We want a tracked pool cleaning robot for people who own a family pool and are tired of brushing it. Think of pools up to 8 by 4 m and 2 m deep. In one two-hour run it should do the floor, the walls and the waterline, catch dirt down to 100 microns, and hold 3 L (about 3 kg) of wet debris. Emptying it mustn't mean turning it over. Whatever does the scrubbing will wear, so the owner has to be able to renew that without tools. We plan on 30,000 a year.

It runs from our poolside box, which gives 30 V DC, 150 W at most, and has the start/stop button. The floating cable is fixed too: 14 m long, 8 mm across, three cores. Keep the robot within 450 mm wide, 480 mm long and 320 mm high, and under 9 kg dry. People will lift it out full of water and haul it up by the cable, so allow 160 N for either, and let it drain by itself on the way out. The electrics must be IP68. Expect chlorinated water up to 35 °C, grit and strong sun. A 12 mm test finger must not reach anything that turns in the pump.

We have our own assembly hall and test tank. Our regular suppliers cover sheet metal, castings, machined parts, extrusions, plastics, rubber, textiles, electronics, motors and standard hardware, so choose what suits each piece.

**Design reasoning**

**What the wall asks**

The floor is 32 m² and the walls up to 48 m². At 0.2 m/s, two hours give 1,440 m of travel. A 230 mm suction slot then sweeps 330 m², about four times the pool. That speed is enough, so the power can go to the pump.

The wall is the hard case, because there the robot's weight no longer presses the tracks on. I use the pump's own jet. It leaves through the lid, leaning 32° rearward, so its reaction pushes the tracks onto the wall and the robot up it. I estimate a flow of 12 m³/h. Through the nozzle's 1,670 mm² that is 2.0 m/s, and 3.33 kg/s × 2.0 m/s = 6.7 N: 5.7 N onto the wall and 3.5 N upward. Drag at 0.2 m/s is about ½ × 1,000 × 0.1 m² × 0.2² = 2 N. If the robot weighs 5 N under water, the tracks need a friction coefficient of (5 + 2 − 3.5)/5.7 = 0.6. At 10 N they would need 1.5, which wet tile won't give. So buoyancy matters more than motor torque. Two closed-cell foam floats of about 0.26 L each sit high under the shell, and their volume is what I will trim in the tank.

An axial impeller suits this: the water goes straight up through the body and out of the lid. A radial wheel would need a volute round it and a bend back to the nozzle.

**Three motors on 150 W**

Each track has its own gear motor, so the robot steers by their difference. A motor gives 1.5 N m at 80 rpm. A 26-tooth pinion drives a 68-tooth ring inside the rear wheel: 1.5 × 68/26 × 0.9 = 3.5 N m at 30.6 rpm. At the belt's 62.5 mm pitch radius that is 56 N per track. Weight under water and drag come to 12 N at most, so the rest is for the brush and for obstacles. The board limits the motors to 1.5 times rated torque, or 5.3 N m at the wheel.

The pump motor gives 0.2 N m at 2,600 rpm, 55 W. All three at their rating draw 2 × 0.75 + 2.4 = 3.9 A, and at their current limits 2 × 1.1 + 2.7 = 4.9 A, or 147 W. A fourth motor for the brush, limited like the gear motors, would bring that to 180 W and add a sealed shaft. Instead an 18-tooth gear on the brush runs in the left front wheel's ring. The brush turns 3.78 times as fast as the wheel, and its tips move about 2.5 times as fast as the floor. A jam can put 5.3/3.78 = 1.4 N m into it, or 104 N on the teeth. That is 30 to 40 MPa at their roots, against some 60 MPa at which acetal yields, so I leave out a slip clutch. The sharp root corners and the gear's 2.2 mm rim aren't in that sum yet and must be added before release; if it then comes near the yield, the corners must be rounded and the rim thickened. The price is that the brush stops whenever the left track does.

The tracks are closed TPU loops, moulded 3.8 mm short between centres. Stretched over fixed wheels, they carry some 25 N in each run, so there is no tensioner. At the current limit a driven wheel's stub sees at most 135 N of track pull. With a 30 mm lever and 460 mm³ of section at its root, that is 9 MPa in glass-filled polypropylene, or some 11 MPa with the pinion's push. Ribs tie the stubs into the side frames.

**Keeping the motors dry**

Separate pods would each need a cable entry. One T-shaped box holds all three motors and the board: the gear motors lie end to end in the bar, and the pump motor stands in the stem. Three shafts and one bulkhead socket pierce it, and no screw does. The cover closes on a 3 mm cord in a 2.3 mm groove, a squeeze of 23%.

Each motor is screwed to a carrier whose threaded spigot passes the wall in a 22 × 2 O-ring and is drawn tight by a nut. Each shaft has two 8 × 16 × 5 lip seals with grease between them. Motors, bearings, seals, O-rings, nuts and connector are bought; the motor shafts are stainless and made to order.

**Where the dirt goes**

A bag under the belly would have to be reached by turning over a flooded robot. So the dirt rises from the floor slot through a duct into a basket, which lifts out by a bail under a hinged lid. The basket's walls lean by only 1°. At 3° it would hold 2.8 L to the deck, 0.2 L too little, and the duct under it and the pump behind it leave little room to make it deeper or longer. At 1° its inside averages 212 cm² over a depth of 16.5 cm, or 3.5 L; the duct's chimney, the bail and the ribs take 0.4 L of that, which leaves 3.1 L. Mesh in the basket's floor alone would give at most 216 cm². Windows in all four walls give about 550 cm². The flow runs outward and presses the mesh onto its frame. A soft lip on the duct presses against the basket's floor, so that water can't go round the mesh, and a flap keeps the dirt in when the pump stops.

From the basket the water reaches the pump through a cage of 18 bars and leaves through a grille of 20 vanes. No gap in either is over 10 mm.

**Materials and moulds**

At 30,000 a year nearly everything I make is injection moulded. Chassis, filter well, side frames and motor box are glass-filled polypropylene, which is stiff and stands pool water. Their main walls are about 3 mm, with 0.6 to 1° of draft. Shell, lid and handle are ASA because of the sun. Pinions and wheel bushes are acetal and run wet; the gears have 0.4 mm of backlash for grit. The mesh is die-cut, and the basket frame is moulded over its edges. The motor carriers get a turning operation after moulding, since seal seats and threads need truer rounds than the mould gives.

The brush is a hard core with a soft finned skin, open along one seam. Ten ears button it on, so it comes off by hand with the core in place.

**Putting it together and taking it apart**

The body splits at 90 mm above the floor. The lower half takes duct, side frames, brush, the tested motor box, tracks and wheels. The upper half takes floats, shell, handle, basket and lid. Four screws from below join them, and the upper half lifts off with tracks and cable still in place.

The cable enters a bending sleeve at the front right corner and turns through a 24 mm radius between two clamp halves. Three ribs bite 0.8 mm into its jacket, and two bosses on the side frame take the pull. It then runs along the right wall to a sealed plug. Sleeve and grommet go on before the plug is moulded, so the cable is changed whole. Inside the box each motor lead has a loop that lets the cover lie beside it.

**Against the brief**

- Size: met, 400 mm over the hub caps, 431 mm from brush tips to rear lugs, 284 mm to the nozzle.
- Dry mass: not shown yet. My budget is 7.5 kg of the 9 kg allowed; the pieces' masses are to be added up, and the robot to be weighed.
- Floor in two hours: met on swept area; the steering pattern is to be tested.
- Walls and waterline: to be tested. They depend on the flow and on an underwater weight near 5 N, which I have yet to work out from mass and displaced volume, to size the floats.
- 100 micron: met by the mesh; what slips past the duct's seal and the bail's pins is to be tested.
- 3 L: met by volume. The basket holds 3.4 L to the top of its rim and 3.1 L to the deck; whether the pump can pack it that full is to be tested.
- Emptying: met, from above.
- Renewing the brush: no tool is needed, but whether wet hands manage the buttons is to be tested.
- Supply: open, 147 W of 150 W with every drive at its limit. The other 3 W must cover the board's own draw and the limiters' tolerance; if they don't, the pump's limit must come down. The pump's real current must be read in the first tank test.
- 160 N on handle and on cable: to be tested.
- Draining: two rows of seven 16 mm holes with flaps; the rear row works while the robot hangs by its handle. The time is to be tested.
- IP68: to be tested, each box with air and samples at depth.
- Test finger: met, with gaps of 10 mm at most in cage and grille, and 10.8 mm between the cage's foot and the motor box.
- 35 °C water: to be tested. I expect the pump motor's case near 90 °C, and it is screwed to a plastic carrier. Creep under those screws has to be calculated first; if they lose their hold, the carrier must be metal.
- Chlorine, grit and sun: to be tested. Acetal in chlorinated water and the open gears are what I would watch, together with TPU that slowly loses its stretch. If they fall short, gears and bushes need another plastic, and the tracks a tensioner, which isn't in the model yet.

design.py (build123d, millimetres) builds the pieces and their assembly, and ends with product, the parts list, where each made piece names the folder of its shop programs. Its other words: bodies: what moves as one, the first standing still; joins: how the copies of a body hold; joints: a tree, each at 0 in the pose drawn; after: joints that move first; holds_by: the pair that keeps a setting, or hand, or load; flexible: thin and springy; stops: copies that meet at the end of a range; couples: gears, screws, belts and cables; cables: drawn only; order: each copy with the way it comes from, and how far; show: about six seconds of the product at work; comes_out: pulls right out; bends: pressed aside as the other moves; in_place: wound, tied or threaded where it sits; limbs: a latch, tab or flap that bends as part of its piece; carries: the load of its use; yearly: how many are made in a year; spec: the ratings, loads, sizes and flows of such a product; drives: what moves each axis; tools: tool points with their payload. Part 1 of 3:

FILE: design.py
"""Tracked pool cleaning robot: two rubber tracks, a finned brush, an axial pump and a filter basket under a hinged lid."""

import math
from functools import cache
from itertools import accumulate, pairwise

from build123d import *


# The front is toward -y, so the robot's left side is +x. An X size is a distance from the centre plane.
DRAFT, DEEP_DRAFT = 0.6, 1  # on ribs and bosses; on deep walls
WALL = 3  # chassis, filter well and side frames
PILOT = {2.9: 2.3, 3.5: 2.8, 4.2: 3.3}  # holes for thread-forming screws
CLEAR = {2.9: 3.3, 3.5: 3.9, 4.2: 4.6, 3: 3.4, 4: 4.4}
BOSS = {2.9: 6.4, 3.5: 7.6, 4.2: 8.4}

# Running gear
WHEELBASE, AXLE_Z = 293, 68.5
AXLE_Y = WHEELBASE / 2
WHEEL_X, WHEEL_R, WHEEL_WIDTH = 157.5, 60.5, 34.5
WHEEL_RIBS, WHEEL_SPOKES, RIB_LEAD = 20, 6, 2
WEB_Z, HUB_D, HUB_Z, SPOKE_Z, SPOKE_T = 8.5, 27.5, (12, 31.7), 15, 2.6  # heights above the wheel's inner face
CAP_D, CAP_SEAT, CAP_HEIGHT, CAP_FLAT_D, CAP_DISH_D, CAP_MOUTH_R = 72, 36, 6.5, 52, 22, 33
CAP_BEAD, CAP_SLOT = 0.65, 26  # the bead on each tongue, and the gap between two tongues
BUSH_D, BUSH_Z, BUSH_END, STUB_D, STUB_NOSE_D = 22, (10, 32), 2.5, 18, 10
END_PLAY, WHEEL_WASHER = 0.2, (5.3, 25, 1.5)
TRACK_X, TRACK_WIDTH, BELT = 156, 42, 4
TRACK_SPAN = WHEELBASE - 3.8  # as moulded; the wheels stretch it to some 25 N in each run
TRACK_PITCH_R = WHEEL_R + BELT / 2
LUGS, LUG_HEIGHT, LUG_BASE, LUG_TIP = 48, 4, 9, 3.5
TRACK_TEETH, TOOTH_HEIGHT, TOOTH_BASE, TOOTH_TIP, TOOTH_Z = 50, 3.5, 13, 11.8, (1, 9.5)  # inside the track, at the pitch of the wheel's ribs
PLATE_X, PLATE_HALF, PLATE_FLAT, PLATE_BEVEL, PLATE_END, PLATE_ARC_R, PLATE_WALL = 199, 58.5, 46.5, 9, 108, 66, 2.4
DIMPLE_PITCH, DIMPLE_DEPTH = 33.4, 2
DIMPLE_ROWS = [(35, 5, 6), (18.3, 4, 10), (0, 5, 13.5), (-18.3, 4, 10), (-35, 5, 6)]  # height over the axles, count, diameter
PLATE_SCREWS, PLATE_BOSS_X = [(s * 1.5 * DIMPLE_PITCH, AXLE_Z) for s in (1, -1)], 184
FRAME_X, GUARD_R, GUARD_X = 144, 64, 155
GUIDE_HALF, GUIDE_R, GUIDE_X = 95, 57, 186  # shelves that back the track's runs
FRAME_RIB, CROSS_RIB_Y, TIE_RIB_Z = 2.2, DIMPLE_PITCH * 0.6, 50
STUB_RIBS = [(-AXLE_Y, (0, 35, 90, 180, 270, 325)), (AXLE_Y, (0, 90, 205, 235, 270, 315))]  # y, and angles from rearward toward upward
FRAME_SEAT_X, FRAME_SCREW_X = 150.5, 153.5
FRAME_SCREWS = [(-100, 32), (-100, 80), (134, 80), (150, 32)]  # y, z

# Gears, 20 degree involute
MODULE, BACKLASH, GEAR_FACE = 1.5, 0.4, 7
RING_TEETH, PINION_TEETH, BRUSH_TEETH = 68, 26, 18
DRIVE_Y = AXLE_Y - MODULE * (RING_TEETH - PINION_TEETH) / 2
GEAR_X = 148

# Brush. Its gear runs in the left front wheel's ring, so the fins' tips move 2.5 times as fast as the floor.
BRUSH_LENGTH, BRUSH_R, CORE_R, SKIN = 262, 43.5, 20, 2
BRUSH_BITE = 2  # the soft fins reach so far below the tracks, and the floor bends them
BRUSH_Z = BRUSH_R - BRUSH_BITE
BRUSH_Y = -AXLE_Y - math.sqrt((MODULE * (RING_TEETH - BRUSH_TEETH) / 2) ** 2 - (AXLE_Z - BRUSH_Z) ** 2)
MESH_WAY = math.degrees(math.atan2(AXLE_Z - BRUSH_Z, -AXLE_Y - BRUSH_Y))
TEETH_TURN = 180 + MESH_WAY * (1 - RING_TEETH / BRUSH_TEETH)  # of its gear's teeth on their hexagon, in mesh with the ring
FIN_ROWS, FIN_PITCH, FIN_WIDTH, FIN_ROOT, FIN_TIP = 18, 30.5, 21, 2.2, 1.6
KEY_ANGLES, KEY_DEPTH = (45, 225, 315), 2.5  # inside the skin
PEG_D, PEGS = 3, [(14, k * FIN_PITCH) for k in (-3.5, -1.5, 0.5, 2.5)]  # y, z on the core; they locate the skin
SEAM_ROW, SKIN_GAP = 13, 1  # the seam takes the place of this row of fins, so that a thumb reaches its buttons; it is drawn at the bottom
EARS, EAR_PITCH, EAR_WIDTH, EAR_REACH, BUTTON_D = 10, 27, 10, 4.5, 4.6  # on the two edges in turn
SQUARE, SQUARE_PLAY, JOURNAL_D, JOURNAL_PLAY = 8.4, 0.2, 15, 0.3
JOURNAL_X, BRUSH_FLOAT = 133.5, 2.5  # the left bearing locates the brush; in the right one it floats
HEXAGON, HEXAGON_X, HEXAGON_WALL = 12, 118, 2.5  # the brush gear's end in the core

# Skin. Each station crosses the flank from the skirt's edge over both creases and the shoulder to the lid's bevel; rear first.
SHELL_WALL = 2.8
STATIONS = [
    ((84, 197, 120), (78, 188, 197), (76, 186, 225), (72, 179, 249.5), (64, 167, 259.5)),
    ((128, 195, 123), (113, 186, 197), (110, 184, 225), (101, 177, 249.5), (86, 165, 259.5)),
    ((155, 182, 136), (134, 175, 197), (130, 173, 225), (116, 168, 249.5), (96, 159, 259)),
    ((165, 152, 143), (142, 149, 196), (138, 148, 224), (122, 146, 248.5), (100, 142, 258.5)),
    ((170, 70, 147), (146, 70, 192.5), (142, 70, 220), (126.5, 70, 245), (104, 70, 254.5)),
    ((170, -15, 147), (148, -15, 188), (145, -15, 216), (130, -15, 241), (107.5, -15, 250)),
    ((168, -88, 147), (149, -86, 184), (147, -82, 212.5), (131.5, -80, 237.5), (109.5, -80, 245.5)),
    ((163, -128, 145), (149, -124, 181), (147.5, -116, 209), (131.5, -112, 234), (110, -112, 242)),
    ((157, -152, 141), (148, -146, 176), (147, -138, 200), (130, -137, 226.5), (110, -139, 233.5)),
    ((152.5, -168, 135), (146.5, -161, 167), (146, -156, 184), (126, -157, 215), (110, -159, 221)),
    ((149, -180, 128), (145, -172, 152), (143.5, -171, 161), (121, -177, 191), (108.5, -175, 198)),
    ((143, -191, 116), (137, -188, 134), (133, -187, 143), (116, -189, 167), (105.5, -186, 171)),
    ((130, -199, 102), (125, -197, 116), (121, -196.5, 124), (109, -195, 143), (100, -191, 147)),
    ((104, -202, 96), (100, -200.5, 105), (97, -199.5, 111), (91, -198, 124), (85, -193, 128.5)),
    ((76, -203, 95), (74, -201.7, 99), (73, -200.7, 102), (71, -199, 107.5), (69.5, -194, 112.5)),
]
CROWN = [0, 0.3, 1, 2, 3.5, 3.5, 3, 2, 1, 0.3, 0, 0, 0, 0, 0]  # rise of the lid's middle at each station
SKIRT_EDGE = [(-197, 95), (-190, 117), (-178, 129.5), (-152, 141), (-120, 145.7), (-80, 147), (90, 147), (140, 145), (177, 137.5), (202, 117)]  # y, z
SKIRT_X, SKIRT_FRONT_Z, SKIRT_FRONT_X, SKIRT_CORNER = 168.5, 95, 116, (112, 26)  # the left front corner: x, radius
SEAM = [(-157, 213), (-137, 224.5), (-112, 232), (-80, 235), (-15, 238.5), (70, 242.5), (165, 247), (200, 248.5)]  # y, z
SEAM_GAP, LEDGE, LID_FRONT_Y = 0.8, 3, -157
OPENING = [(112, -158), (121, -112, 60), (119, -15, 600), (111, 166.5, 28)]  # x, y, corner radius
WINDOW = [(68.5, 114), (98.5, 147.5), (105, 178), (108.3, 222), (108.7, 270)]  # x, z
WINDOW_R = (10, 24)  # its two lower corners
LEDGE_DRAINS, LEDGE_DRAIN_D = [(s * x, y) for s in (1, -1) for x, y in ((120, -135), (116.5, -151))], 2.5
SHELL_SCREWS = [(s * 155, y) for s in (1, -1) for y in (-100, 10, 100)]
PUMP_Y = 75
NOZZLE_D, NOZZLE_Z, NOZZLE_MOUTH, NOZZLE_LEAN, NOZZLE_CENTRE, NOZZLE_WALL, NOZZLE_BLEND = 78, 253, (62, 42), 32, (90, 273), 2.4, 2.5
TAB_X, TAB_Y = (49, 38), -162
LID_VENTS, VENT_D = [(0, -104), (108, -119), (-108, -119), (0, 152)], 3
THUMB_Y, THUMB_SIZE, THUMB_RIBS = -126, (32, 19), [(-4.5, 15), (0, 23), (4.5, 15)]
HINGE_X, HINGE_Y, HINGE_Z, HINGE_PIN_D, HINGE_PIN_LENGTH, ARM_WIDTH, LID_OPEN = 70, 171, 226, 4, 26, 18, 100
ARM_SCREW_Y, ARM_SEAT_Z, FOOT = (103, 120), 247, 2.5
BRACKET_SCREW_Y, BRACKET_PEGS, BRACKET_PEG_D = (150, 165), [(s * 6.5, 157.5) for s in (1, -1)], 3
CATCH_SCREWS, CATCH_SEAT_Z, CATCH_FOOT_Y = [(s * 17, -119) for s in (1, -1)], 229.5, (-124, -114.5)
CATCH_Y, HOOK_HALF, HOOK, BARB, BARB_RIBS, CATCH_OPEN = -138, 12, 1.8, 1.6, 5, 8
GRIP_HALF, GRIP_Y, GRIP_Z = 41, (-159, -144), 212  # the finger pocket under the lid's tab
LID_RIM, LID_RIB, COLLAR_GAP = 2, ((113, -126), (104, 150)), 0.6
LID_RIB_Z = (231, 247)
RECESS_WALL, RECESS_BACK_Y, RAIL_Y, RAIL_Z, SLOT_HALF, SLOT_Z = 2.6, -126, -137, 221, 20, (206, 215)
RECESS_SCREWS = [(s * 50, y) for s in (1, -1) for y in (-140, -178)]
HANDLE_Z, HANDLE_FRONT_Y, HANDLE_SPLIT_Y, HANDLE_BACK_Y, HANDLE_WALL = (146, 180), (-191.5, -184), -176, -167, 2.5
HANDLE_SCREW_X, HANDLE_SCREW_Z, TONGUE_HALF, TONGUE = 112, 162, 8, 4.5
SLEEVE_AT, SLEEVE_Z, SLEEVE_D, SLEEVE_BORE = (-132.5, -192), (118, 178), (22.4, 20), 13
SOCKET_WALL, SLEEVE_SPIGOT, SLEEVE_FLANGE = 2.3, 4.5, 0.8
SLEEVE_SLOTS, SLOT_HEIGHT = [(163, -1), (149, -1), (133, -1), (167, 1), (156, 1), (141, 1)], 6

# Chassis and filter well
BODY_X, BODY_Y, BODY_R = 143.7, (-120.7, 178), 14
FLOOR_Z, SPLIT_Z, SHOULDER_Z, STEP_Z, DECK_Z, LAP = 14, 90, 146, 185, 222, 3
TOWER_X, TOWER_REAR_Y, HOOD_Y, HOOD_LIP = 107, 122, -198, 4
PAD, PAD_Z, POCKET, POCKET_Z = (44, 99, 31, 81), 236, (52, 89, 42, 70), 216
INTAKE_WIDTH, INTAKE_Y, SPRUE_AT = 230, (-96, -76), (0, 30)
BODY_SCREWS, BODY_LUG = [(s * x, y) for s in (1, -1) for x, y in ((95, BODY_Y[0] - 5.5), (120, BODY_Y[1] + 5.5))], 4.4
DRAINS, DRAIN_D, DRAIN_PITCH, DRAIN_Y = 7, 16, 28, (-8, 156)  # the rear row drains it while it hangs by the handle
DRAIN_STUDS = [(k * DRAIN_PITCH, -20) for k in (-3, -1, 1, 3)]
DRAIN_FLAP = [(x, y, 4) for x, y in ((-100, -25), (100, -25), (100, 13), (-100, 13))]
FLAP, STUD_D, STUD_BARB = 1.5, 4.5, 0.8
DUCT_SCREWS = [(s * 85, y) for s in (1, -1) for y in (-107, -36.5)]
DUCT_SEAT_Z, DUCT_SHOULDER, DUCT_PLAY, LIP_REACH, LIP_PRESS = 49, 3.8, 0.7, 8.5, 1.2
FLOAT_X, FLOAT_SIZE, FLOAT_PEG_Y, FLOAT_PEG_D, FLOAT_Y = 122, (27, 135, 80), 45, 4.4, 82
BEND_R, BEND_Z = 24, 124  # the cable's bend in its socket
BEND_Y, SOCKET_END, SOCKET_SEAT = SLEEVE_AT[1] + BEND_R, 6, 3
SOCKET_SCREWS, GRIP_ANGLES = [(-0.2, -12.4), (-15, -31)], (232, 249, 266)  # from the bend's centre
GROMMET_AT, GROMMET_D, LEAD_D, LEAD_BITE = (-119, 103), 12, 8, 0.8

# Basket
BASKET_X, BASKET_Y, BASKET_FLOOR_Z, BASKET_DRAFT, BASKET_WALL, BASKET_RIM, BASKET_FLANGE = 94, (-105, 20), 55, 1, 2.2, 8, 3
MESH_Z, MESH_BAR, MESH_POST, MESH = (76, 198), 8, 14, 0.3
MESH_LAP, MESH_KEYS, MESH_KEY_D = 4, 9, 3.5
CHIMNEY_X, CHIMNEY_Y, CHIMNEY_Z = 60, (-78, -46), 145
INLET_STUDS = [(x, CHIMNEY_Y[0] + 5.6) for x in (-45, -15, 15, 45)]
INLET_FLAP = [(s * CHIMNEY_X, CHIMNEY_Y[end], 4) for s, end in ((-1, 0), (1, 0), (1, 1), (-1, 1))]
BAIL_X, BAIL_EYE, BAIL_BAR = BASKET_X - BASKET_WALL - 1, 7.5, 12
BAIL_Y, BAIL_Z, BAIL_HALF, BAIL_PIN_D, BAIL_PIN_LENGTH, BAIL_OPEN = -87, 215, 4.5, 4, 10, 118

# Sealed motor unit and pump
BOX_X, BOX_Y, STEM_X, STEM_Y, BOX_WALL = 123, (93, 147), 36, 39, 3.2
JOINT_Z, FLANGE, FLANGE_WIDTH, COVER, ROOF_Z, TOWER_Z = 26, 4.2, 15.5, 3.5, 98, 146
CORD, GROOVE_AT, GROOVE_WIDTH, GROOVE_DEPTH = 3, 5.2, 4, 2.3
RIM_SCREWS = [(0, 158.5), (0, 27.5)] + [(s * x, y) for s in (1, -1)
                                        for x, y in ((42, 158.5), (84, 158.5), (123, 157), (134.5, 138), (134, 93), (121, 82.5), (84, 81.5),
                                                     (49.5, 79.5), (41, 45))]
UNIT_SCREWS = [(s * x, y) for s in (1, -1) for x, y in ((101, 70), (63, 168))]
MOTOR_X, MOTOR_D, GEARBOX_LENGTH, CAN_LENGTH, MOTOR_PCD, MOTOR_PILOT = 115.5, 36, 39.5, 50, 28, 22  # the pump motor has the same pilot
SHAFT_D, SHAFT_FLATS, DRIVE_SHAFT_X, SEAL_D, SEAL_WIDTH = 8, 6, 161.5, 16, 5  # seats for 688 bearings and 8 x 16 x 5 lip seals
SEAT_LEAD, SEAT_PRESS, SHOULDER_D, SHAFT_RELIEF = 0.6, 0.04, 14, 0.04
PUMP_D, PUMP_LENGTH, PUMP_PCD, PUMP_FACE_Z, PUMP_SHAFT_Z = 63, 95, 40, 138.5, 202
# Each motor is screwed to a carrier, whose spigot passes the wall in a 22 x 2 O-ring and takes an M22 x 1.5 nut. Heights are from the motor's face.
CARRIER_PLATE, CARRIER_HALF, CARRIER_RIM, PUMP_CARRIER_D, CARRIER_KEY = 4, 16, 2.2, 54, 3
SPIGOT_D, SPIGOT_PITCH, SPIGOT_ROOT_D, RELIEF_D, NOSE_D = 22, 1.5, 22.35, 19.8, 19.6
GLAND_Z, THREAD_Z, NOSE_Z = 15, (17.3, 23.5), FRAME_X + WALL - MOTOR_X
GLAND_BOSS_D, GLAND_D, GLAND_DEPTH, RING_CORD, NUT_HEIGHT = 30, 25.3, 2.8, 2, 7
RING_LEAD, RING_LEAD_ANGLE, RING_LEAD_R = 1, 20, 0.3  # the O-ring's lead-in to ISO 3601-2, and the radius of its edges on the spigot
BEARING_Z, PUMP_SEAL_Z = NOSE_Z - SEAT_LEAD - 3 * SEAL_WIDTH, THREAD_Z[1] - SEAT_LEAD - 2 * SEAL_WIDTH
IMPELLER_D, IMPELLER_HUB_D, IMPELLER_Z, BLADES, BLADE_SWEEP, BLADE_PITCH, BLADE = 70.4, 16, 186, 3, 100, 35, 2.4
TUBE_BORE, TUBE_WALL, TUBE_Z, TUBE_WINDOW_Z, TUBE_SCREWS, TUBE_SCREW_R = 71.4, 2.4, (160, 226), 184, 3, 29
TUBE_FOOT, TUBE_BARS = 2.6, 18
GRILLE_D, GRILLE_Z, GRILLE_HUB_D, GRILLE_RIM, VANES = 83, 245, 23, 2.5, 20
GRILLE_SCREWS = [(s * 34, PUMP_Y + 34) for s in (1, -1)]
PLUG_AT, PLUG_THREAD, PLUG_FLATS = (-58, 132), 16, 20  # M16 x 1.5 bulkhead socket
BOARD_SIZE, BOARD_Y, BOARD_Z, BOARD_THICK = (130, 46), 120, 33, 1.6
BOARD_HOLES = [(s * 60, t * 18) for s in (1, -1) for t in (1, -1)]
HEADERS = {"supply": (-48, 17, 3.96), "right motor": (-20, 17, 2.5), "pump": (-2, 17, 3.96), "left motor": (27, 17, 2.5)}  # JST VH and XH: pin 1 on the board, pitch


def lean(height, draft=DRAFT):
    return abs(height) * math.tan(math.radians(draft))


def polar(radius, angle, centre=(0, 0)):
    return (centre[0] + radius * math.cos(math.radians(angle)), centre[1] + radius * math.sin(math.radians(angle)))


def mirrored(half):
    return [*half, *((-u, *rest) for u, *rest in reversed(half))]


def cone(d, start, end, at=(0, 0), draft=DRAFT, plane=Plane.XY):
    """A boss or hole along the plane's normal, d across at start and narrowing toward end."""
    base = Plane(plane.from_local_coords((*at, start)), x_dir=plane.x_dir, z_dir=plane.z_dir * math.copysign(1, end - start))
    if not draft:
        return Solid.make_cylinder(d / 2, abs(end - start), base)
    return Solid.make_cone(d / 2, d / 2 - lean(end - start, draft), abs(end - start), base)


def hole(d, start, end, at=(0, 0), plane=Plane.XY):
    return cone(d, start, end, at, 0, plane)


def block(u0, u1, v0, v1, start, end, r=0, draft=DRAFT, plane=Plane.XY):
    """A rectangle with corner radius r at start, narrowing toward end."""
    with BuildPart() as part:
        for level, less in ((start, 0), (end, lean(end - start, draft))):
            with BuildSketch(plane.offset(level)), Locations(((u0 + u1) / 2, (v0 + v1) / 2)):
                size = (abs(u1 - u0) - 2 * less, abs(v1 - v0) - 2 * less)
                RectangleRounded(*size, r - less) if r else Rectangle(*size)
        loft(ruled=True)
    return part.part


def box(x0, x1, y0, y1, z0, z1):
    return Solid.make_box(abs(x1 - x0), abs(y1 - y0), abs(z1 - z0), Plane((min(x0, x1), min(y0, y1), min(z0, z1))))


def outline(points):
    """A polygon; a third number rounds that corner."""
    with BuildSketch() as sketch:
        with BuildLine():
            Polyline(*(p[:2] for p in points), close=True)
        make_face()
        for p in points:
            if p[2:]:
                fillet(sketch.vertices().sort_by_distance((*p[:2], 0))[0], p[2])
    return sketch.face()


def prism(points, start, end, plane=Plane.XY):
    return Solid.extrude(plane.offset(start) * outline(points), plane.z_dir * (end - start))


def turned(points):
    """A profile of (radius, height) turned about Z."""
    return Solid.revolve(Plane.XZ * outline(points), 360, Axis.Z)


def sector(start, end, low, high):
    """The wedge about Z between two angles."""
    return prism([(0, 0), polar(100, start), polar(100, end)], low, high)


def hexagon(flats, start, end, draft=0):
    return Solid.make_loft([Wire.make_polygon([(*polar((flats - 2 * less) / math.sqrt(3), a), z) for a in range(0, 360, 60)])
                            for z, less in ((start, 0), (end, lean(end - start, draft)))], ruled=True)


def rib(points, thick, root, draft=DRAFT):
    """A plate of (x, z) corners on the XZ plane, thickest at the height root."""
    return Solid.make_loft([Wire.make_polygon([(x, s * (thick / 2 - lean(z - root, draft)), z) for x, z in points]) for s in (1, -1)], ruled=True)


def below(curve, rise=0, front=()):
    """All that lies under a side-view curve of (y, z); front: straight corners ahead of it."""
    points = [(y, z + rise) for y, z in curve]
    with BuildPart() as part:
        with BuildSketch(Plane.YZ):
            with BuildLine():
                Spline(*points)
                ahead = [(y, z + rise) for y, z in front] or [(-300, points[0][1])]
                Polyline(points[0], *ahead, (-300, -50), (300, -50), (300, points[-1][1]), points[-1])
            make_face()
        extrude(amount=300, both=True)
    return part.part


ALONG_Y = Plane(origin=(0, 0, 0), x_dir=(1, 0, 0), z_dir=(0, -1, 0))  # sketches in (x, z); its offsets are -y


# ---------------------------------------------------------------- Shell, lid and handle

@cache
def hull(inset=0):
    """The closed outer body of shell and lid, or the body that lies inset within it."""
    rows = [[Vector(p) for p in station] for station in STATIONS]
    steps = [0, *accumulate(sum((q - p).length for p, q in zip(a, b)) / len(a) for a, b in pairwise(rows))]

    def curve(points, level):
        last = Vector(-1, 0, 0) if level < 3 else (points[-1] - points[-2]).normalized()
        return Edge.make_spline(points, [Vector(1, -0.03 * (level == 4), 0), last], parameters=steps, scale=False)

    guides = [curve([row[k] for row in rows], k) for k in range(5)]
    levels, crest = [[] for _ in range(6)], []
    for i, row in enumerate(rows):
        along = [g.tangent_at(row[k]) if 0 < i < len(rows) - 1 else Vector(-1 if i else 1, 0, 0) for k, g in enumerate(guides)]
        slope = guides[4].tangent_at(row[4])
        top = Vector(0, slope.Z, -slope.Y).normalized()
        moved = []
        for k, point in enumerate(row):
            normals = [(row[j + 1] - row[j]).cross(along[k]).normalized() for j in (k - 1, k) if 0 <= j < 4] + [top] * (k == 4)
            a, b = normals[0], normals[-1]
            moved.append(point - (a + b) * (inset / (1 + a.dot(b))))
        moved[0] += (moved[0] - moved[1]).normalized() * 8
        for level, point in zip(levels, [Vector(moved[0].X, moved[0].Y, 70 - inset), *moved]):
            level.append(point)
        crest.append(Vector(0, moved[4].Y, moved[4].Z + CROWN[i]))
    left = [curve(points, max(k - 1, 0)) for k, points in enumerate(levels)]
    right = [edge.mirror(Plane.YZ) for edge in left]
    rings = [[a, Edge.make_line(a @ 1, b @ 1), b, Edge.make_line(a @ 0, b @ 0)] for a, b in zip(left, right)]
    faces = [Face.make_surface_from_curves(a, b) for low, high in pairwise(rings) for a, b in zip(low, high)]
    ends = [Vector(0, t.Y, t.Z) for t in (left[-1] % 0, left[-1] % 1)]
    ridge = Edge.make_spline(crest, ends, parameters=steps, scale=False)
    roof = Shell.make_loft([Wire([e]) for e in (left[-1], ridge, right[-1])]).faces()
    return Solid(Shell([*faces, *roof, Face(Wire(rings[0]))])).fix()


def under_skirt(rise=0):
    """The room under the shell's lower edge, which arches over the tracks."""
    (x, r), edge = SKIRT_CORNER, SKIRT_FRONT_Z + rise
    room = below(SKIRT_EDGE, rise) + box(0, SKIRT_X, -250, -180, 0, edge + r - 2)
    return room - prism([(-SKIRT_FRONT_X, edge), (x + r, edge, r), (x + r, 200), (-SKIRT_FRONT_X, 200)], 310, 186, ALONG_Y)


def under_seam(rise=0):
    """The shell's side of the seam round the lid."""
    return below(SEAM, rise, front=[(-163, 220), (-163, 260), (-300, 260)])


def window():
    return prism(mirrored([(*at, r) for at, r in zip(WINDOW, WINDOW_R)] + WINDOW[2:]), 150, 260, ALONG_Y)


def scoop(grow=0):
    """The hollow in the front corner where the cable sleeve stands."""
    return cone(SLEEVE_D[0] + 3 + 2 * grow, 85, 215, SLEEVE_AT, -DRAFT)


@cache
def make_shell():
    with BuildPart() as shell:
        add(hull() & under_seam())
        add(scoop(), mode=Mode.SUBTRACT)
        add((hull(SHELL_WALL) & below(SEAM, -LEDGE, front=[(-158, 260), (-300, 260)])) - scoop(SHELL_WALL), mode=Mode.SUBTRACT)
        add(under_skirt(), mode=Mode.SUBTRACT)
        add(prism(mirrored(OPENING), 200, 270) - below(SEAM, -LEDGE - 1), mode=Mode.SUBTRACT)
        add(window(), mode=Mode.SUBTRACT)
        add([hole(LEDGE_DRAIN_D, 205, 240, at) for at in LEDGE_DRAINS], mode=Mode.SUBTRACT)
        add(prism([(HINGE_Y + 3, 248.2), (190, 243.4), (190, 260)], -150, 150, Plane.YZ), mode=Mode.SUBTRACT)  # room for the lid's rim to swing
        for at in SHELL_SCREWS:
            add(cone(BOSS[3.5], SHOULDER_Z, SHOULDER_Z + 32, at, -DRAFT) & hull(SHELL_WALL / 2))
            add(cone(PILOT[3.5], SHOULDER_Z, SHOULDER_Z + 32, at) & hull(SHELL_WALL), mode=Mode.SUBTRACT)
        add(box(-SKIRT_X, SKIRT_X, -250, 250, 0, 300), mode=Mode.INTERSECT)  # a land on the skirt's edge for the gate
    return shell.part


def nozzle(inset=0, short=0):
    """The jet's cowl: round where it leaves the lid, oval at its mouth, which leans rearward."""
    mouth = Plane((0, *NOZZLE_CENTRE), x_dir=(1, 0, 0), z_dir=(0, *reversed(polar(1, NOZZLE_LEAN))))
    with BuildPart() as cowl:
        with BuildSketch(Plane.XY.offset(NOZZLE_Z - 2 - inset)), Locations((0, PUMP_Y)):
            Ellipse(NOZZLE_D / 2 - inset + 0.5, NOZZLE_D / 2 - inset)
        with BuildSketch(mouth.offset(-short)):
            Ellipse(NOZZLE_MOUTH[0] / 2 - inset, NOZZLE_MOUTH[1] / 2 - inset)
        loft(ruled=True)
    return cowl.part


def under_lid(rise=0):
    return below(SEAM, SEAM_GAP + rise, front=[(-300, 200)])


def thumb_rest():
    """A shallow oval with three ribs, where a thumb steadies the lid while the fingers lift its tab."""
    with BuildPart() as oval:
        with BuildSketch(Plane.XY.offset(225)), Locations((0, THUMB_Y)):
            Ellipse(THUMB_SIZE[0] / 2, THUMB_SIZE[1] / 2)
            for y, length in THUMB_RIBS:
                with Locations((0, y)):
                    SlotOverall(length, 2.2, mode=Mode.SUBTRACT)
        extrude(amount=30)
    return oval.part - hull(0.7)


@cache
def make_lid():
    rim_z = DECK_Z + BASKET_FLANGE
    rim = (-BASKET_X - 2, BASKET_X + 2, BASKET_Y[0] - 2, BASKET_Y[1] + 2)
    within = [v - math.copysign(LID_RIM * 0.7, v) for v in rim]
    with BuildPart() as under:
        add(block(*rim, rim_z, 265, 10, -DRAFT) - block(*within, rim_z, 265, 10 - LID_RIM * 0.7))  # closes the basket
        add(cone(NOZZLE_D + 1.6, GRILLE_Z + COLLAR_GAP, 265, (0, PUMP_Y), -DRAFT))  # collar over the grille
        (x0, y0), (x1, y1) = LID_RIB
        add(block(-x0 - 0.5, x0 + 0.5, y0 - 0.2, y0 + 1.2, LID_RIB_Z[0] - 0.5, 245, 0, -DRAFT))  # front rib
        front, rear = GRIP_Y
        add(block(-GRIP_HALF, GRIP_HALF, front, rear, GRIP_Z, 240, 3, -DRAFT))
        add(block(1.6 - GRIP_HALF, GRIP_HALF - 1.6, front - 10, rear - 1.6, GRIP_Z, 240, 1.4), mode=Mode.SUBTRACT)
        add(prism([(front + 9, GRIP_Z), (front - 1, GRIP_Z), (front - 1, GRIP_Z + 8)], -50, 50, Plane.YZ), mode=Mode.SUBTRACT)
        for s in (1, -1):
            along = Plane((s * x0, y0, 0), x_dir=(s * (x1 - x0), y1 - y0, 0))
            add(along * rib([(-1, 265), (y1 - y0, 265), (y1 - y0 - 1, LID_RIB_Z[1]), (-0.5, LID_RIB_Z[0])], LID_RIM, 265))  # stiffening rib
            for y in ARM_SCREW_Y:
                add(cone(BOSS[2.9], ARM_SEAT_Z, 265, (s * HINGE_X, y), -DRAFT))
        for at in CATCH_SCREWS:
            add(cone(BOSS[2.9], CATCH_SEAT_Z, 245, at, -DRAFT))
    with BuildPart() as lid:
        add(hull())
        add(nozzle())
        fillet([edge for edge in lid.edges(Select.NEW) if edge.length > 1], NOZZLE_BLEND)
        add(hull(SHELL_WALL), mode=Mode.SUBTRACT)
        add(under_lid(), mode=Mode.SUBTRACT)
        add(prism(mirrored([(200, 200), (200, LID_FRONT_Y), (TAB_X[0], LID_FRONT_Y, 12), (TAB_X[1], TAB_Y, 12)]), 200, 300), mode=Mode.INTERSECT)
        add(under.part & hull(SHELL_WALL / 2))
        add(nozzle(NOZZLE_WALL, -0.1), mode=Mode.SUBTRACT)
        add(cone(NOZZLE_D - 3, GRILLE_Z, NOZZLE_Z, (0, PUMP_Y)), mode=Mode.SUBTRACT)
        add(thumb_rest(), mode=Mode.SUBTRACT)
        for at in LID_VENTS:
            add(hole(VENT_D, 230, 265, at), mode=Mode.SUBTRACT)
        for at in [(s * HINGE_X, y) for s in (1, -1) for y in ARM_SCREW_Y]:
            add(hole(PILOT[2.9], ARM_SEAT_Z, ARM_SEAT_Z + 7.7, at), mode=Mode.SUBTRACT)
        for at in CATCH_SCREWS:
            add(hole(PILOT[2.9], CATCH_SEAT_Z, CATCH_SEAT_Z + 7.7, at), mode=Mode.SUBTRACT)
    return lid.part


def arm_back():
    """The upper edge of a hinge arm in (y, z), from its foot to its knuckle."""
    return [(ARM_SCREW_Y[0] - 6, ARM_SEAT_Z), (135, ARM_SEAT_Z, 3), (138.5, 226, 10), (150, 215, 7), (HINGE_Y - 4, HINGE_Z + 3.5)]


def arm_eye():
    """Grips the pin, which is led in from +X."""
    at, mouth = (HINGE_Y, HINGE_Z), ARM_WIDTH / 2
    return hole(HINGE_PIN_D - 0.04, -ARM_WIDTH, ARM_WIDTH, at, Plane.YZ) + cone(HINGE_PIN_D + 1.2, mouth, mouth - 1.2, at, 30, Plane.YZ)


@cache
def make_hinge_arm():
    """A goose neck of three ribs; it reaches round the shell's rear edge."""
    foot_z = ARM_SEAT_Z - FOOT
    belly = [(HINGE_Y + 3, HINGE_Z - 4.3), (151, 202.5, 14), (128, 220, 14), (122, 233, 8), (ARM_SCREW_Y[0] - 6, 241)]
    web = [(80, foot_z), (132.8, foot_z, 2), (136, 224.8, 12), (150.2, 211.7, 9), (HINGE_Y - 9, HINGE_Z - 5.6), (HINGE_Y - 8, 240),
           (HINGE_Y + 8, 240), (HINGE_Y + 8, 200), (80, 200)]
    across = Plane.XY.rotated((0, 0, 90))
    with BuildPart() as arm:
        add(prism(arm_back() + belly, -ARM_WIDTH, ARM_WIDTH, Plane.YZ))
        add(hole(11, -ARM_WIDTH, ARM_WIDTH, (HINGE_Y, HINGE_Z), Plane.YZ))
        add(across * rib([(80, ARM_SEAT_Z), (180, ARM_SEAT_Z), (180, 200), (80, 200)], ARM_WIDTH, ARM_SEAT_Z), mode=Mode.INTERSECT)
        for s in (1, -1):
            groove = Plane((s * 3.7, 0, 0), x_dir=(0, 1, 0)) * rib([(80, 200), (180, 200), (180, 250), (80, 250)], 5.6, 200)
            add(groove & prism(web, -ARM_WIDTH, ARM_WIDTH, Plane.YZ), mode=Mode.SUBTRACT)
        add(block(-3.7, 3.7, 80, ARM_SCREW_Y[1] + 4.5, 210, foot_z), mode=Mode.SUBTRACT)  # room for the screw heads
        for y in ARM_SCREW_Y:
            add(hole(CLEAR[2.9], foot_z, ARM_SEAT_Z, (0, y)), mode=Mode.SUBTRACT)
        add(arm_eye(), mode=Mode.SUBTRACT)
    return arm.part


@cache
def make_hinge_bracket():
    """Pinned to its arm at the bench, with the pin pressed flush; it then stands on the well's step."""
    ear_x, front = ARM_WIDTH / 2 + 2.3, BRACKET_SCREW_Y[0] - 5 - HINGE_Y
    ear = [(front, STEP_Z), (5, STEP_Z), (4.6, HINGE_Z + 2), (2, HINGE_Z + 5), (-2.5, HINGE_Z + 5), (-5.5, HINGE_Z + 2), (front + 0.1, STEP_Z + WALL)]
    with BuildPart() as bracket:
        add([Plane((s * ear_x, HINGE_Y, 0), x_dir=(0, 1, 0)) * rib(ear, 4.2, STEP_Z) for s in (1, -1)])
        add(block(-ear_x, ear_x, HINGE_Y + front, HINGE_Y + 5, STEP_Z, STEP_Z + WALL))
        add([cone(BOSS[3.5], STEP_Z + WALL, STEP_Z + 11, (0, y)) for y in BRACKET_SCREW_Y])
        add([cone(BRACKET_PEG_D, STEP_Z, STEP_Z - 2.5, at, 5) for at in BRACKET_PEGS])
        add([cone(PILOT[3.5], STEP_Z, STEP_Z + 11, (0, y)) for y in BRACKET_SCREW_Y], mode=Mode.SUBTRACT)
        add(hole(CLEAR[HINGE_PIN_D], -ARM_WIDTH, ARM_WIDTH, (HINGE_Y, HINGE_Z), Plane.YZ), mode=Mode.SUBTRACT)
    return bracket.part


def catch_back(inset=0):
    """The spring's upper and front face in (y, z), from its foot to its tip."""
    top = CATCH_SEAT_Z - FOOT + HOOK - 0.05 - inset
    return [(CATCH_FOOT_Y[0], top), (CATCH_Y - HOOK + inset, top - 0.5, HOOK + 1 - inset), (CATCH_Y - HOOK + inset, SLOT_Z[0] + 1.5)]


@cache
def make_catch():
    """An angled spring under the lid. Its ribbed barb holds in the cross rail's slot until a pull of some 35 N ramps it out."""
    ramp_z, tip = SLOT_Z[1] - 0.2 + RAIL_Y - CATCH_Y, RAIL_Y + BARB
    nose_z, rib_width = ramp_z - (tip - CATCH_Y), 2 * HOOK_HALF / (2 * BARB_RIBS - 1)
    barb = [(CATCH_Y, ramp_z), (tip, nose_z), (tip, nose_z - 0.6), catch_back(HOOK)[-1]]
    half = CATCH_SCREWS[0][0] + 5
    with BuildPart() as catch:
        add(prism(catch_back() + catch_back(HOOK)[::-1], -HOOK_HALF, HOOK_HALF, Plane.YZ))
        with GridLocations(2 * rib_width, 0, BARB_RIBS, 1):
            add(prism(barb, -rib_width / 2, rib_width / 2, Plane.YZ))
        add(block(-half, half, CATCH_SEAT_Z - FOOT - 0.05, CATCH_SEAT_Z + 0.05, -CATCH_FOOT_Y[0], -CATCH_FOOT_Y[1], 0, DRAFT, ALONG_Y))
        add([hole(CLEAR[2.9], CATCH_SEAT_Z - FOOT - 1, CATCH_SEAT_Z + 1, at) for at in CATCH_SCREWS], mode=Mode.SUBTRACT)
    return catch.part


def recess_room(grow=0):
    """The hollow behind the handle, or a body grown round it."""
    front, back = 205, -RECESS_BACK_Y - 6
    with BuildPart() as room:
        for level in (front, back):
            out = grow - lean(level - 195, DEEP_DRAFT) * (1 if level < 195 else -1)
            (x0, z0), (x1, z1), (x2, z2), (x3, z3), top = WINDOW
            half = [(x0 + 0.42 * out, z0 - out, WINDOW_R[0] + out), (x1 + 0.88 * out, z1 - 0.53 * out, WINDOW_R[1] + out),
                    (x2 + out, z2 - 0.15 * out), (x3 + out, z3), (top[0] + out, top[1])]
            with BuildSketch(ALONG_Y.offset(level)):
                add(outline(mirrored(half)))
        loft(ruled=True)
        rear = [(-210, 100), (RECESS_BACK_Y + grow, 100), (RECESS_BACK_Y + grow, 184 + 0.3 * grow), (RAIL_Y + grow, 202 + 0.3 * grow),
                (RAIL_Y + grow, 280), (-210, 280)]
        add(prism(rear, -150, 150, Plane.YZ), mode=Mode.INTERSECT)
        corner = [(WINDOW[2][0] - 20 + 0.4 * grow, RECESS_BACK_Y + grow + 0.1, 14 + grow), (WINDOW[3][0] + 6 + grow, RECESS_BACK_Y - 29 + 0.4 * grow),
                  (150, -210)]
        add(prism(mirrored(corner), 100, 280), mode=Mode.INTERSECT)
    return room.part


def handle_notch():
    """Lets the handle's tongues through the side walls."""
    return block(-130, 130, HANDLE_SCREW_Z - TONGUE_HALF - 0.3, HANDLE_SCREW_Z + TONGUE_HALF + 0.3, -HANDLE_SPLIT_Y - TONGUE, 210, 0, -DRAFT, ALONG_Y)


@cache
def make_handle_recess():
    boss_y = HANDLE_SPLIT_Y + TONGUE
    with BuildPart() as recess:
        add(recess_room(RECESS_WALL))
        add(block(-TOWER_X, TOWER_X, RAIL_Z - RECESS_WALL, RAIL_Z + 5, 11 - RAIL_Y, -BODY_Y[0] - 0.5, 0, DRAFT, ALONG_Y))  # cross rail
        for at in RECESS_SCREWS:
            add(cone(BOSS[3.5], SPLIT_Z + WALL, WINDOW[0][1], at, -DRAFT))
        for s in (1, -1):
            add(cone(BOSS[3.5] + 0.4, -boss_y, -boss_y - 14, (s * HANDLE_SCREW_X, HANDLE_SCREW_Z), DRAFT, ALONG_Y))
            for z in (HANDLE_SCREW_Z - 2.7, HANDLE_SCREW_Z + 2.7):
                add(block(s * (WINDOW[1][0] + 1), s * HANDLE_SCREW_X, z - 1.1, z + 1.1, -boss_y, -boss_y - 14, 0, DRAFT, ALONG_Y))
        add(recess_room(), mode=Mode.SUBTRACT)
        add(hull(SHELL_WALL + 0.3), mode=Mode.INTERSECT)
        add(prism([(-210, RAIL_Z - 1.2), (RAIL_Y, RAIL_Z), (-110, RAIL_Z - 0.4), (-110, 300), (-210, 300)], -150, 150, Plane.YZ), mode=Mode.SUBTRACT)
        add(box(-SLOT_HALF, SLOT_HALF, RAIL_Y - 1, RAIL_Y + RECESS_WALL + 1, *SLOT_Z), mode=Mode.SUBTRACT)
        add(handle_notch(), mode=Mode.SUBTRACT)
        for at in RECESS_SCREWS:
            add(cone(PILOT[3.5], SPLIT_Z + WALL, WINDOW[0][1] - 2, at), mode=Mode.SUBTRACT)
        for s in (1, -1):
            add(cone(PILOT[3.5], -boss_y, -boss_y - 14, (s * HANDLE_SCREW_X, HANDLE_SCREW_Z), DRAFT, ALONG_Y), mode=Mode.SUBTRACT)
    return recess.part


def handle_body(inset=0):
    """The bar between the recess's side walls; it is widest at the joint of its halves."""
    (low, high), (y_low, y_high), r = HANDLE_Z, HANDLE_FRONT_Y, 4.5 - inset
    low, high = low + inset, high - inset
    section = [(HANDLE_SPLIT_Y, low), (HANDLE_BACK_Y - inset, low + 1, r + 2), (HANDLE_BACK_Y - inset, high - 1, r + 2), (HANDLE_SPLIT_Y, high),
               (y_high + inset + 0.5, high - 0.5, r), ((y_low + y_high) / 2 - 1 + inset, (low + high) / 2, 60), (y_low + inset, low + 0.5, r)]
    ends = [(WINDOW[1][0] - 2.4 - inset, low - 1), (WINDOW[2][0] - 1 - inset, high + 1)]
    with BuildPart() as bar:
        add(prism(section, -120, 120, Plane.YZ))
        extrude(ALONG_Y.offset(-HANDLE_SPLIT_Y) * outline(mirrored(ends)), 20, both=True, taper=DEEP_DRAFT, mode=Mode.INTERSECT)
    return bar.part


def handle_step():
    """The lip that locates the halves for welding."""
    return handle_body(HANDLE_WALL / 2) & box(-120, 120, HANDLE_SPLIT_Y - 1.5, HANDLE_SPLIT_Y, *HANDLE_Z)


@cache
def make_handle_front():
    with BuildPart() as front:
        add(handle_body())
        add([handle_body(HANDLE_WALL), handle_step()], mode=Mode.SUBTRACT)
        split(bisect_by=ALONG_Y.offset(-HANDLE_SPLIT_Y))
    return front.part


@cache
def make_handle_back():
    with BuildPart() as back:
        add(handle_body())
        split(bisect_by=ALONG_Y.offset(-HANDLE_SPLIT_Y), keep=Keep.BOTTOM)
        reach = HANDLE_SCREW_X + 6
        add(block(-reach, reach, HANDLE_SCREW_Z - TONGUE_HALF, HANDLE_SCREW_Z + TONGUE_HALF, -HANDLE_SPLIT_Y, -HANDLE_SPLIT_Y - TONGUE, 5, DEEP_DRAFT,
                  ALONG_Y))
        add(handle_step())
        add(handle_body(HANDLE_WALL), mode=Mode.SUBTRACT)
        ribs = [block(x - 0.8, x + 0.8, *HANDLE_Z, -HANDLE_SPLIT_Y, -HANDLE_BACK_Y, 0, -DRAFT, ALONG_Y) for x in (-78, -26, 26, 78)]
        ribs += [block(s * 78, s * reach, z - 0.8, z + 0.8, -HANDLE_SPLIT_Y, -HANDLE_BACK_Y, 0, -DRAFT, ALONG_Y)  # carry the tongues on inside
                 for s in (1, -1) for z in (HANDLE_SCREW_Z - 5, HANDLE_SCREW_Z + 5)]
        add([web & handle_body(HANDLE_WALL / 2) for web in ribs])
        for s in (1, -1):
            add(hole(CLEAR[3.5], -HANDLE_SPLIT_Y, -HANDLE_BACK_Y, (s * HANDLE_SCREW_X, HANDLE_SCREW_Z), ALONG_Y), mode=Mode.SUBTRACT)
    return back.part


@cache
def make_cable_sleeve():
    """Stands on z = 0; the slots let it bend with the cable, and its flange is shut in between socket and clamp."""
    height, (low, high), bore = SLEEVE_Z[1] - SLEEVE_Z[0], (d / 2 for d in SLEEVE_D), SLEEVE_BORE / 2
    neck = low - SOCKET_WALL + 0.15
    with BuildPart() as sleeve:
        add(turned([(bore + 0.6, -SLEEVE_SPIGOT), (neck + SLEEVE_FLANGE, -SLEEVE_SPIGOT), (neck + SLEEVE_FLANGE, -SOCKET_WALL), (neck, -SOCKET_WALL),
                    (neck, 0), (low, 0), (high, height, 1.5), (bore - 0.4, height, 0.8)]))
        for z, way in SLEEVE_SLOTS:
            with BuildSketch(Plane.YZ), Locations((way * (high + 3.5), z - SLEEVE_Z[0])):
                SlotOverall(2 * high, SLOT_HEIGHT)
            extrude(amount=low, both=True, mode=Mode.SUBTRACT)
    return sleeve.part


# Socket and clamp lie about the centre of the cable's bend: X rearward, Y up, and their joint on z = 0.
SLEEVE_FOOT = Plane((-BEND_R, SLEEVE_Z[0] - BEND_Z, 0), x_dir=(0, 0, -1), z_dir=(0, 1, 0))

SOCKET_DEPTH = FRAME_X + SLEEVE_AT[0]


def socket_body(inset=0):
    """A bullet under the sleeve, and the tray behind it."""
    r, foot = SLEEVE_D[0] / 2 - inset, SPLIT_Z + WALL - SLEEVE_Z[0] + inset
    bullet = SLEEVE_FOOT * turned([(0, foot), (r - 3, foot, 7 - inset), (r - 0.1, -10, 20), (r, -inset), (0, -inset)])
    tray = block(inset - BEND_R, SOCKET_END - inset, SPLIT_Z - BEND_Z + inset, SLEEVE_Z[0] - BEND_Z - inset, 0, SOCKET_DEPTH - inset, 0, DRAFT)
    return (bullet & box(-50, 50, -50, 50, 0, 50)) + tray


def socket_half():
    """Three ribs between two curved walls bite into the cable's jacket; an apron carries the hood's lip on to the side frame."""
    wall, lane, floor = SOCKET_WALL, LEAD_D / 2 + 0.3, SOCKET_DEPTH - SOCKET_WALL / 2
    neck, hood, cup = SLEEVE_D[0] / 2 - wall, SPLIT_Z - BEND_Z, BOSS[3.5] + 2 * wall
    with BuildPart() as half:
        add(socket_body())
        add(block(HOOD_Y - BEND_Y, wall - BEND_R, hood, hood + WALL + 0.3, 0, SOCKET_DEPTH))
        add(block(HOOD_Y - BEND_Y, HOOD_Y - BEND_Y + wall, hood - HOOD_LIP, hood + 1, 0, SOCKET_DEPTH))
        add(cone(cup, 0, SOCKET_DEPTH, SOCKET_SCREWS[1]))
        add(socket_body(wall), mode=Mode.SUBTRACT)
        add(SLEEVE_FOOT * (hole(2 * neck, -wall, 0) + hole(2 * (neck + SLEEVE_FLANGE) + 0.4, -SLEEVE_SPIGOT - 0.1, -wall)), mode=Mode.SUBTRACT)
        with BuildPart(mode=Mode.PRIVATE) as ladder:
            for r in (BEND_R - lane - 1, BEND_R + lane + 1):
                add(turned([(r - 0.9, 0), (r + 0.9, 0), (r + 1, floor), (r - 1, floor)]))
            add(sector(GRIP_ANGLES[0] - 3, GRIP_ANGLES[-1] + 20, 0, floor) & socket_body(wall / 2), mode=Mode.INTERSECT)
            for angle in GRIP_ANGLES:
                add(Rot(0, 0, angle) * block(BEND_R - lane - 1, BEND_R + lane + 1, -0.9, 0.9, 0, floor, 0, -DRAFT))
            Torus(BEND_R, LEAD_D / 2 - LEAD_BITE, mode=Mode.SUBTRACT)
        add(ladder.part)
        add(hole(2 * lane, 0, SOCKET_END, (-BEND_R, 0), Plane.YZ), mode=Mode.SUBTRACT)
        for at in SOCKET_SCREWS:
            add(cone(cup, 0, floor, at, -DRAFT) & socket_body(wall / 2))
            add(cone(BOSS[3.5] + 0.15, SOCKET_DEPTH, SOCKET_SEAT, at), mode=Mode.SUBTRACT)
            add(hole(CLEAR[3.5], 0, SOCKET_SEAT, at), mode=Mode.SUBTRACT)
    return half.part


@cache
def make_cable_socket():
    """The outer half: it lies on the right side frame, whose two bosses take the cable's pull."""
    with BuildPart() as socket:
        add(mirror(socket_half(), Plane.XY, mode=Mode.PRIVATE))
        for at in SOCKET_SCREWS:
            add(cone(BOSS[3.5], 0, 0.8, at, 15) - hole(CLEAR[3.5], 0, 1, at))  # locates the clamp
    return socket.part


@cache
def make_cable_clamp():
    """The inner half; two screws draw it onto cable and sleeve."""
    with BuildPart() as clamp:
        add(socket_half())
        add([cone(BOSS[3.5] + 0.15, 0, 0.9, at, 15) for at in SOCKET_SCREWS], mode=Mode.SUBTRACT)
    return clamp.part


# ---------------------------------------------------------------- Tracks, wheels and gears; their own Z points outboard

def gear_outline(teeth, play=-BACKLASH / 2, addendum=1, dedendum=1.25):
    """Involute teeth, the first on +X; play is added to each tooth's thickness."""
    pitch = MODULE * teeth / 2
    base, tip, root = pitch * math.cos(math.radians(20)), pitch + addendum * MODULE, pitch - dedendum * MODULE

    def half_angle(r):
        roll = math.acos(min(base / r, 1))
        return math.degrees((math.pi * MODULE / 2 + play) / (2 * pitch) + math.tan(math.radians(20)) - math.radians(20) - math.tan(roll) + roll)

    foot = max(base, root)
    radii = [foot, (foot + tip) / 2, tip]
    edges = []
    for k in range(teeth):
        at, after = k * 360 / teeth, (k + 1) * 360 / teeth
        rising, falling = ([polar(r, at + s * half_angle(r)) for r in radii] for s in (-1, 1))
        floor = [falling[0], *[polar(root, at + half_angle(foot)), polar(root, after - half_angle(foot))] * (foot > root),
                 polar(foot, after - half_angle(foot))]
        edges += [Edge.make_three_point_arc(*rising), Edge.make_line(rising[-1], falling[-1]), Edge.make_three_point_arc(*falling[::-1])]
        edges += [Edge.make_line(a, b) for a, b in pairwise(floor)]
    return Wire(edges)


def gear(teeth, start, end):
    return Solid.extrude(Pos(0, 0, start) * Face(gear_outline(teeth)), (0, 0, end - start))


def drafted_teeth(teeth, depth, play, addendum, dedendum):
    """Teeth from z = 0 that thin by 0.1 a side toward depth."""
    return Solid.make_loft([Pos(0, 0, z) * gear_outline(teeth, play - less, addendum - less / 2, dedendum + less / 2)
                            for z, less in ((0, 0), (depth, 0.2))], ruled=True)


def root_radius(teeth):
    return MODULE * (teeth / 2 - 1.25)


@cache
def make_wheel():
    """A ribbed rim round a cone; inboard it has the ribs that drive the track and the ring gear."""
    cup, web, seat = MODULE * (RING_TEETH / 2 - 1) - 0.2, WEB_Z + 2.5, CAP_SEAT - 2.2
    ring = WHEEL_R - TOOTH_HEIGHT - 1.2
    profile = [(cup, 0), (ring - 0.1, 0), (ring, WEB_Z), (WHEEL_R, WEB_Z), (WHEEL_R - 0.3, WHEEL_WIDTH), (WHEEL_R - 2.3, WHEEL_WIDTH),
               (WHEEL_R - 2.7, web), (cup + 2.8, web),
               (cup + 2.5, 29.5), (CAP_D / 2 + 1.2, CAP_SEAT + 2), (CAP_D / 2 + 0.4, CAP_SEAT + 2), (CAP_D / 2 + 0.3, CAP_SEAT),
               (CAP_MOUTH_R + 0.5, CAP_SEAT), (CAP_MOUTH_R, CAP_SEAT - 0.8),
               (CAP_MOUTH_R, seat), (CAP_D / 2 + 2.5, seat), (cup - 0.5, 27.8), (cup, WEB_Z)]
    with BuildPart() as wheel:
        add(turned(profile))
        with PolarLocations(0, WHEEL_RIBS):
            add(rib([(40.5, CAP_SEAT - 1), (41.5, CAP_SEAT + 0.4), (WHEEL_R - 1.5, WHEEL_WIDTH - 0.5), (WHEEL_R - 1.5, web - 1), (cup + 1.5, web - 1),
                     (cup + 1.2, 28.6)], 2.2, web - 1))
            add(rib([(ring - 1, 0), (WHEEL_R - RIB_LEAD, 0), (WHEEL_R - 0.15, RIB_LEAD), (WHEEL_R - 0.05, WEB_Z), (ring - 1, WEB_Z)], 3.6, WEB_Z))
        with PolarLocations(0, WHEEL_SPOKES):
            add(rib([(BUSH_D / 2 + 1, SPOKE_Z), (cup + 1, SPOKE_Z), (cup + 1, 28.6), (CAP_D / 2 + 1, CAP_SEAT - 1), (CAP_MOUTH_R - 3, CAP_SEAT - 1),
                     (HUB_D / 2, HUB_Z[1] - 0.5), (BUSH_D / 2 + 1, HUB_Z[1] - 0.5)], SPOKE_T, CAP_SEAT - 1))
        add(cone(HUB_D, HUB_Z[1], HUB_Z[0]))
        add(cone(BUSH_D, *HUB_Z), mode=Mode.SUBTRACT)
        add(cone(BUSH_D + 1, HUB_Z[0], HUB_Z[0] + 0.6, draft=45), mode=Mode.SUBTRACT)
        add(Rot(0, 0, 1.5 * 360 / WHEEL_RIBS) * block(CAP_D / 2 - 1.5, CAP_D / 2 + 6, -2.5, 2.5, CAP_SEAT - 0.8, CAP_SEAT + 3, 0, -2),
            mode=Mode.SUBTRACT)  # lets a blade under the cap
        add(drafted_teeth(RING_TEETH, WEB_Z, BACKLASH / 2 + 0.2, 1.35, 0.9), mode=Mode.SUBTRACT)
    return wheel.part


@cache
def make_hub_cap():
    """Lies on z = 0; six narrow tongues snap under the wheel's mouth between the spokes, and their beads ramp out when the cap is prised."""
    r, flat, dish, mouth = CAP_D / 2, CAP_FLAT_D / 2, CAP_DISH_D / 2, CAP_MOUTH_R - 0.2
    with BuildPart() as cap:
        with BuildSketch(Plane.XZ):
            with BuildLine():
                RadiusArc((2, CAP_HEIGHT - 2.2), (dish, CAP_HEIGHT), -22)
                FilletPolyline((dish, CAP_HEIGHT), (flat, CAP_HEIGHT), (r - 0.1, 2.4), radius=12)
                Polyline((r - 0.1, 2.4), (r, 0), (mouth, 0), (mouth, -2.05), (mouth + CAP_BEAD, -2.05 - CAP_BEAD), (mouth + CAP_BEAD, -3.2),
                         (mouth - 0.3, -5.5), (mouth - 1.1, -5.5), (mouth - 1.4, 1.8), (flat - 0.6, CAP_HEIGHT - 2), (dish, CAP_HEIGHT - 2))
                RadiusArc((dish, CAP_HEIGHT - 2), (2, CAP_HEIGHT - 4), 24)
                Polyline((2, CAP_HEIGHT - 4), (0, CAP_HEIGHT - 4), (0, CAP_HEIGHT - 2.2), (2, CAP_HEIGHT - 2.2))
            make_face()
        revolve(axis=Axis.Z)
        with PolarLocations(mouth, WHEEL_SPOKES):
            add(block(-7, 5, -CAP_SLOT / 2, CAP_SLOT / 2, -6, 0, 0, 3), mode=Mode.SUBTRACT)
    return cap.part


def stub_radius(x):
    return STUB_D / 2 - lean(x - FRAME_X - WALL)


@cache
def make_wheel_bush():
    """Pressed in from inboard, so that the hub lies between its flange and the washer; its end wall runs between washer and stub."""
    (low, high), seat, flange, r = BUSH_Z, HUB_Z[0], HUB_D / 2 - 0.7, BUSH_D / 2 + 0.04
    bore = [stub_radius(WHEEL_X + z) + 0.15 for z in (low, high - BUSH_END)]
    with BuildPart() as bush:
        add(turned([(bore[0] + 0.5, low), (flange, low), (flange, seat), (r, seat), (r - lean(high - seat - 0.6), high - 0.6), (r - 0.7, high),
                    (STUB_NOSE_D / 2 + 0.3, high), (STUB_NOSE_D / 2 + 0.3, high - BUSH_END), (bore[1], high - BUSH_END), (bore[0], low + 0.5)]))
    return bush.part


def track_place(run):
    """Where the belt's inner face lies, run along it from its rearmost point; +X points out of the loop."""
    bend = math.pi * TRACK_PITCH_R
    half, run = divmod(run, bend + TRACK_SPAN)
    if run < bend / 2:
        centre, angle = TRACK_SPAN / 2, math.degrees(run / TRACK_PITCH_R)
    elif run < bend / 2 + TRACK_SPAN:
        centre, angle = TRACK_SPAN / 2 - (run - bend / 2), 90
    else:
        centre, angle = -TRACK_SPAN / 2, math.degrees((run - TRACK_SPAN) / TRACK_PITCH_R)
    return Rot(0, 0, 180 * half) * Pos(*polar(WHEEL_R, angle, (centre, 0))) * Rot(0, 0, angle)


@cache
def make_track():
    loop = 2 * (math.pi * TRACK_PITCH_R + TRACK_SPAN)
    with BuildPart() as lug:
        for height, width, (start, end) in ((BELT - 0.6, LUG_BASE, (0.1, TRACK_WIDTH - 0.1)), (BELT + LUG_HEIGHT, LUG_TIP, (2.5, TRACK_WIDTH - 6))):
            with BuildSketch(Plane.YZ.offset(height)), Locations((0, (start + end) / 2)):
                Rectangle(width, end - start)
        loft(ruled=True)
    tooth = prism([(0.3, -TOOTH_BASE / 2), (0.3, TOOTH_BASE / 2), (-TOOTH_HEIGHT, TOOTH_TIP / 2), (-TOOTH_HEIGHT, -TOOTH_TIP / 2)], *TOOTH_Z)
    with BuildPart() as track:
        with BuildSketch():
            SlotCenterToCenter(TRACK_SPAN, 2 * (WHEEL_R + BELT))
            SlotCenterToCenter(TRACK_SPAN, 2 * WHEEL_R, mode=Mode.SUBTRACT)
        extrude(amount=TRACK_WIDTH)
        with Locations(*(track_place(k * loop / LUGS) for k in range(LUGS))):
            add(lug.part)
        with Locations(*(track_place((k + 0.5) * loop / TRACK_TEETH) for k in range(TRACK_TEETH))):
            add(tooth)
    return track.part


def flatted(d, flat, start, end):
    """A round with a flat toward +X."""
    return hole(d, start, end) - box(flat - d / 2, d, -d, d, start, end)


def shaft_seat(depth):
    """The room for a motor shaft and its two flats, with a lead-in at z = 0; it closes to 0.03 of play at its floor."""
    play, flat = 0.03 + lean(depth), SHAFT_FLATS / 2
    bore = cone(SHAFT_D + 2 * play, 0, depth) & prism(mirrored([(flat + play, 0), (flat + 0.03, depth)]), -SHAFT_D, SHAFT_D, ALONG_Y)
    return bore + turned([(0, 0), (SHAFT_D / 2 + 0.7, 0), (flat, 1.6), (0, 1.6)])


@cache
def make_drive_pinion():
    """Its hub starts at z = 0; a screw draws its end wall onto the shaft."""
    start = WHEEL_X - GEAR_X
    end, web = start + GEAR_FACE, DRIVE_SHAFT_X - GEAR_X
    with BuildPart() as pinion:
        add(gear(PINION_TEETH, start, end))
        add(cone(2 * root_radius(PINION_TEETH) - 5, start, web, draft=2), mode=Mode.SUBTRACT)
        add(cone(SHAFT_D + 6, web, 0))
        add(shaft_seat(web), mode=Mode.SUBTRACT)
        add(hole(CLEAR[4], web, end), mode=Mode.SUBTRACT)
    return pinion.part


def square(side, start, end):
    return prism([polar(side / math.sqrt(2), a) for a in range(0, 360, 90)], start, end)


@cache
def make_brush_gear():
    """Pinion, journal and hexagon in one, hollow; a screw draws its end, at z = 0, into the brush core."""
    neck, start = JOURNAL_X - JOURNAL_PLAY - HEXAGON_X, WHEEL_X - HEXAGON_X
    with BuildPart() as pinion:
        add(Rot(0, 0, TEETH_TURN) * gear(BRUSH_TEETH, start, start + GEAR_FACE))
        add(cone(JOURNAL_D, start, neck))
        add(hexagon(HEXAGON, neck, 0, DRAFT))
        add(cone(2 * root_radius(BRUSH_TEETH) - 4.4, start + GEAR_FACE, start + HEXAGON_WALL, draft=2), mode=Mode.SUBTRACT)
        add(cone(JOURNAL_D - 5, start + HEXAGON_WALL, neck + HEXAGON_WALL), mode=Mode.SUBTRACT)
        add(cone(BOSS[3.5], neck + HEXAGON_WALL, HEXAGON_WALL), mode=Mode.SUBTRACT)
        add(hole(CLEAR[3.5], 0, HEXAGON_WALL), mode=Mode.SUBTRACT)
    return pinion.part


# ---------------------------------------------------------------- Brush

def brush_keys(out):
    """Vee ribs along the core, out to a radius."""
    tip = CORE_R - KEY_DEPTH
    key = prism([(tip, 0), (out, 1.1 * (tip - out)), (out, 1.1 * (out - tip))], -BRUSH_LENGTH / 2, BRUSH_LENGTH / 2)
    return [Rot(0, 0, angle) * key for angle in KEY_ANGLES]


def ears():
    """Each ear's place along the seam, and the way it points."""
    return [((k - (EARS - 1) / 2) * EAR_PITCH, (-1) ** k) for k in range(EARS)]


def core_socket():
    """The room for the brush gear's hexagon, with its lead-in, and for its screw; the gear's end bears on a pad, clear of its gate."""
    mouth = JOURNAL_X - JOURNAL_PLAY
    socket = hexagon(HEXAGON + 0.1, mouth, HEXAGON_X - 0.4, DRAFT) + hexagon(HEXAGON + 1.3, mouth, mouth - 0.8, 45)
    return socket - cone(BOSS[3.5], HEXAGON_X - 1, HEXAGON_X, draft=10) + cone(PILOT[3.5], HEXAGON_X, HEXAGON_X - 11.5)
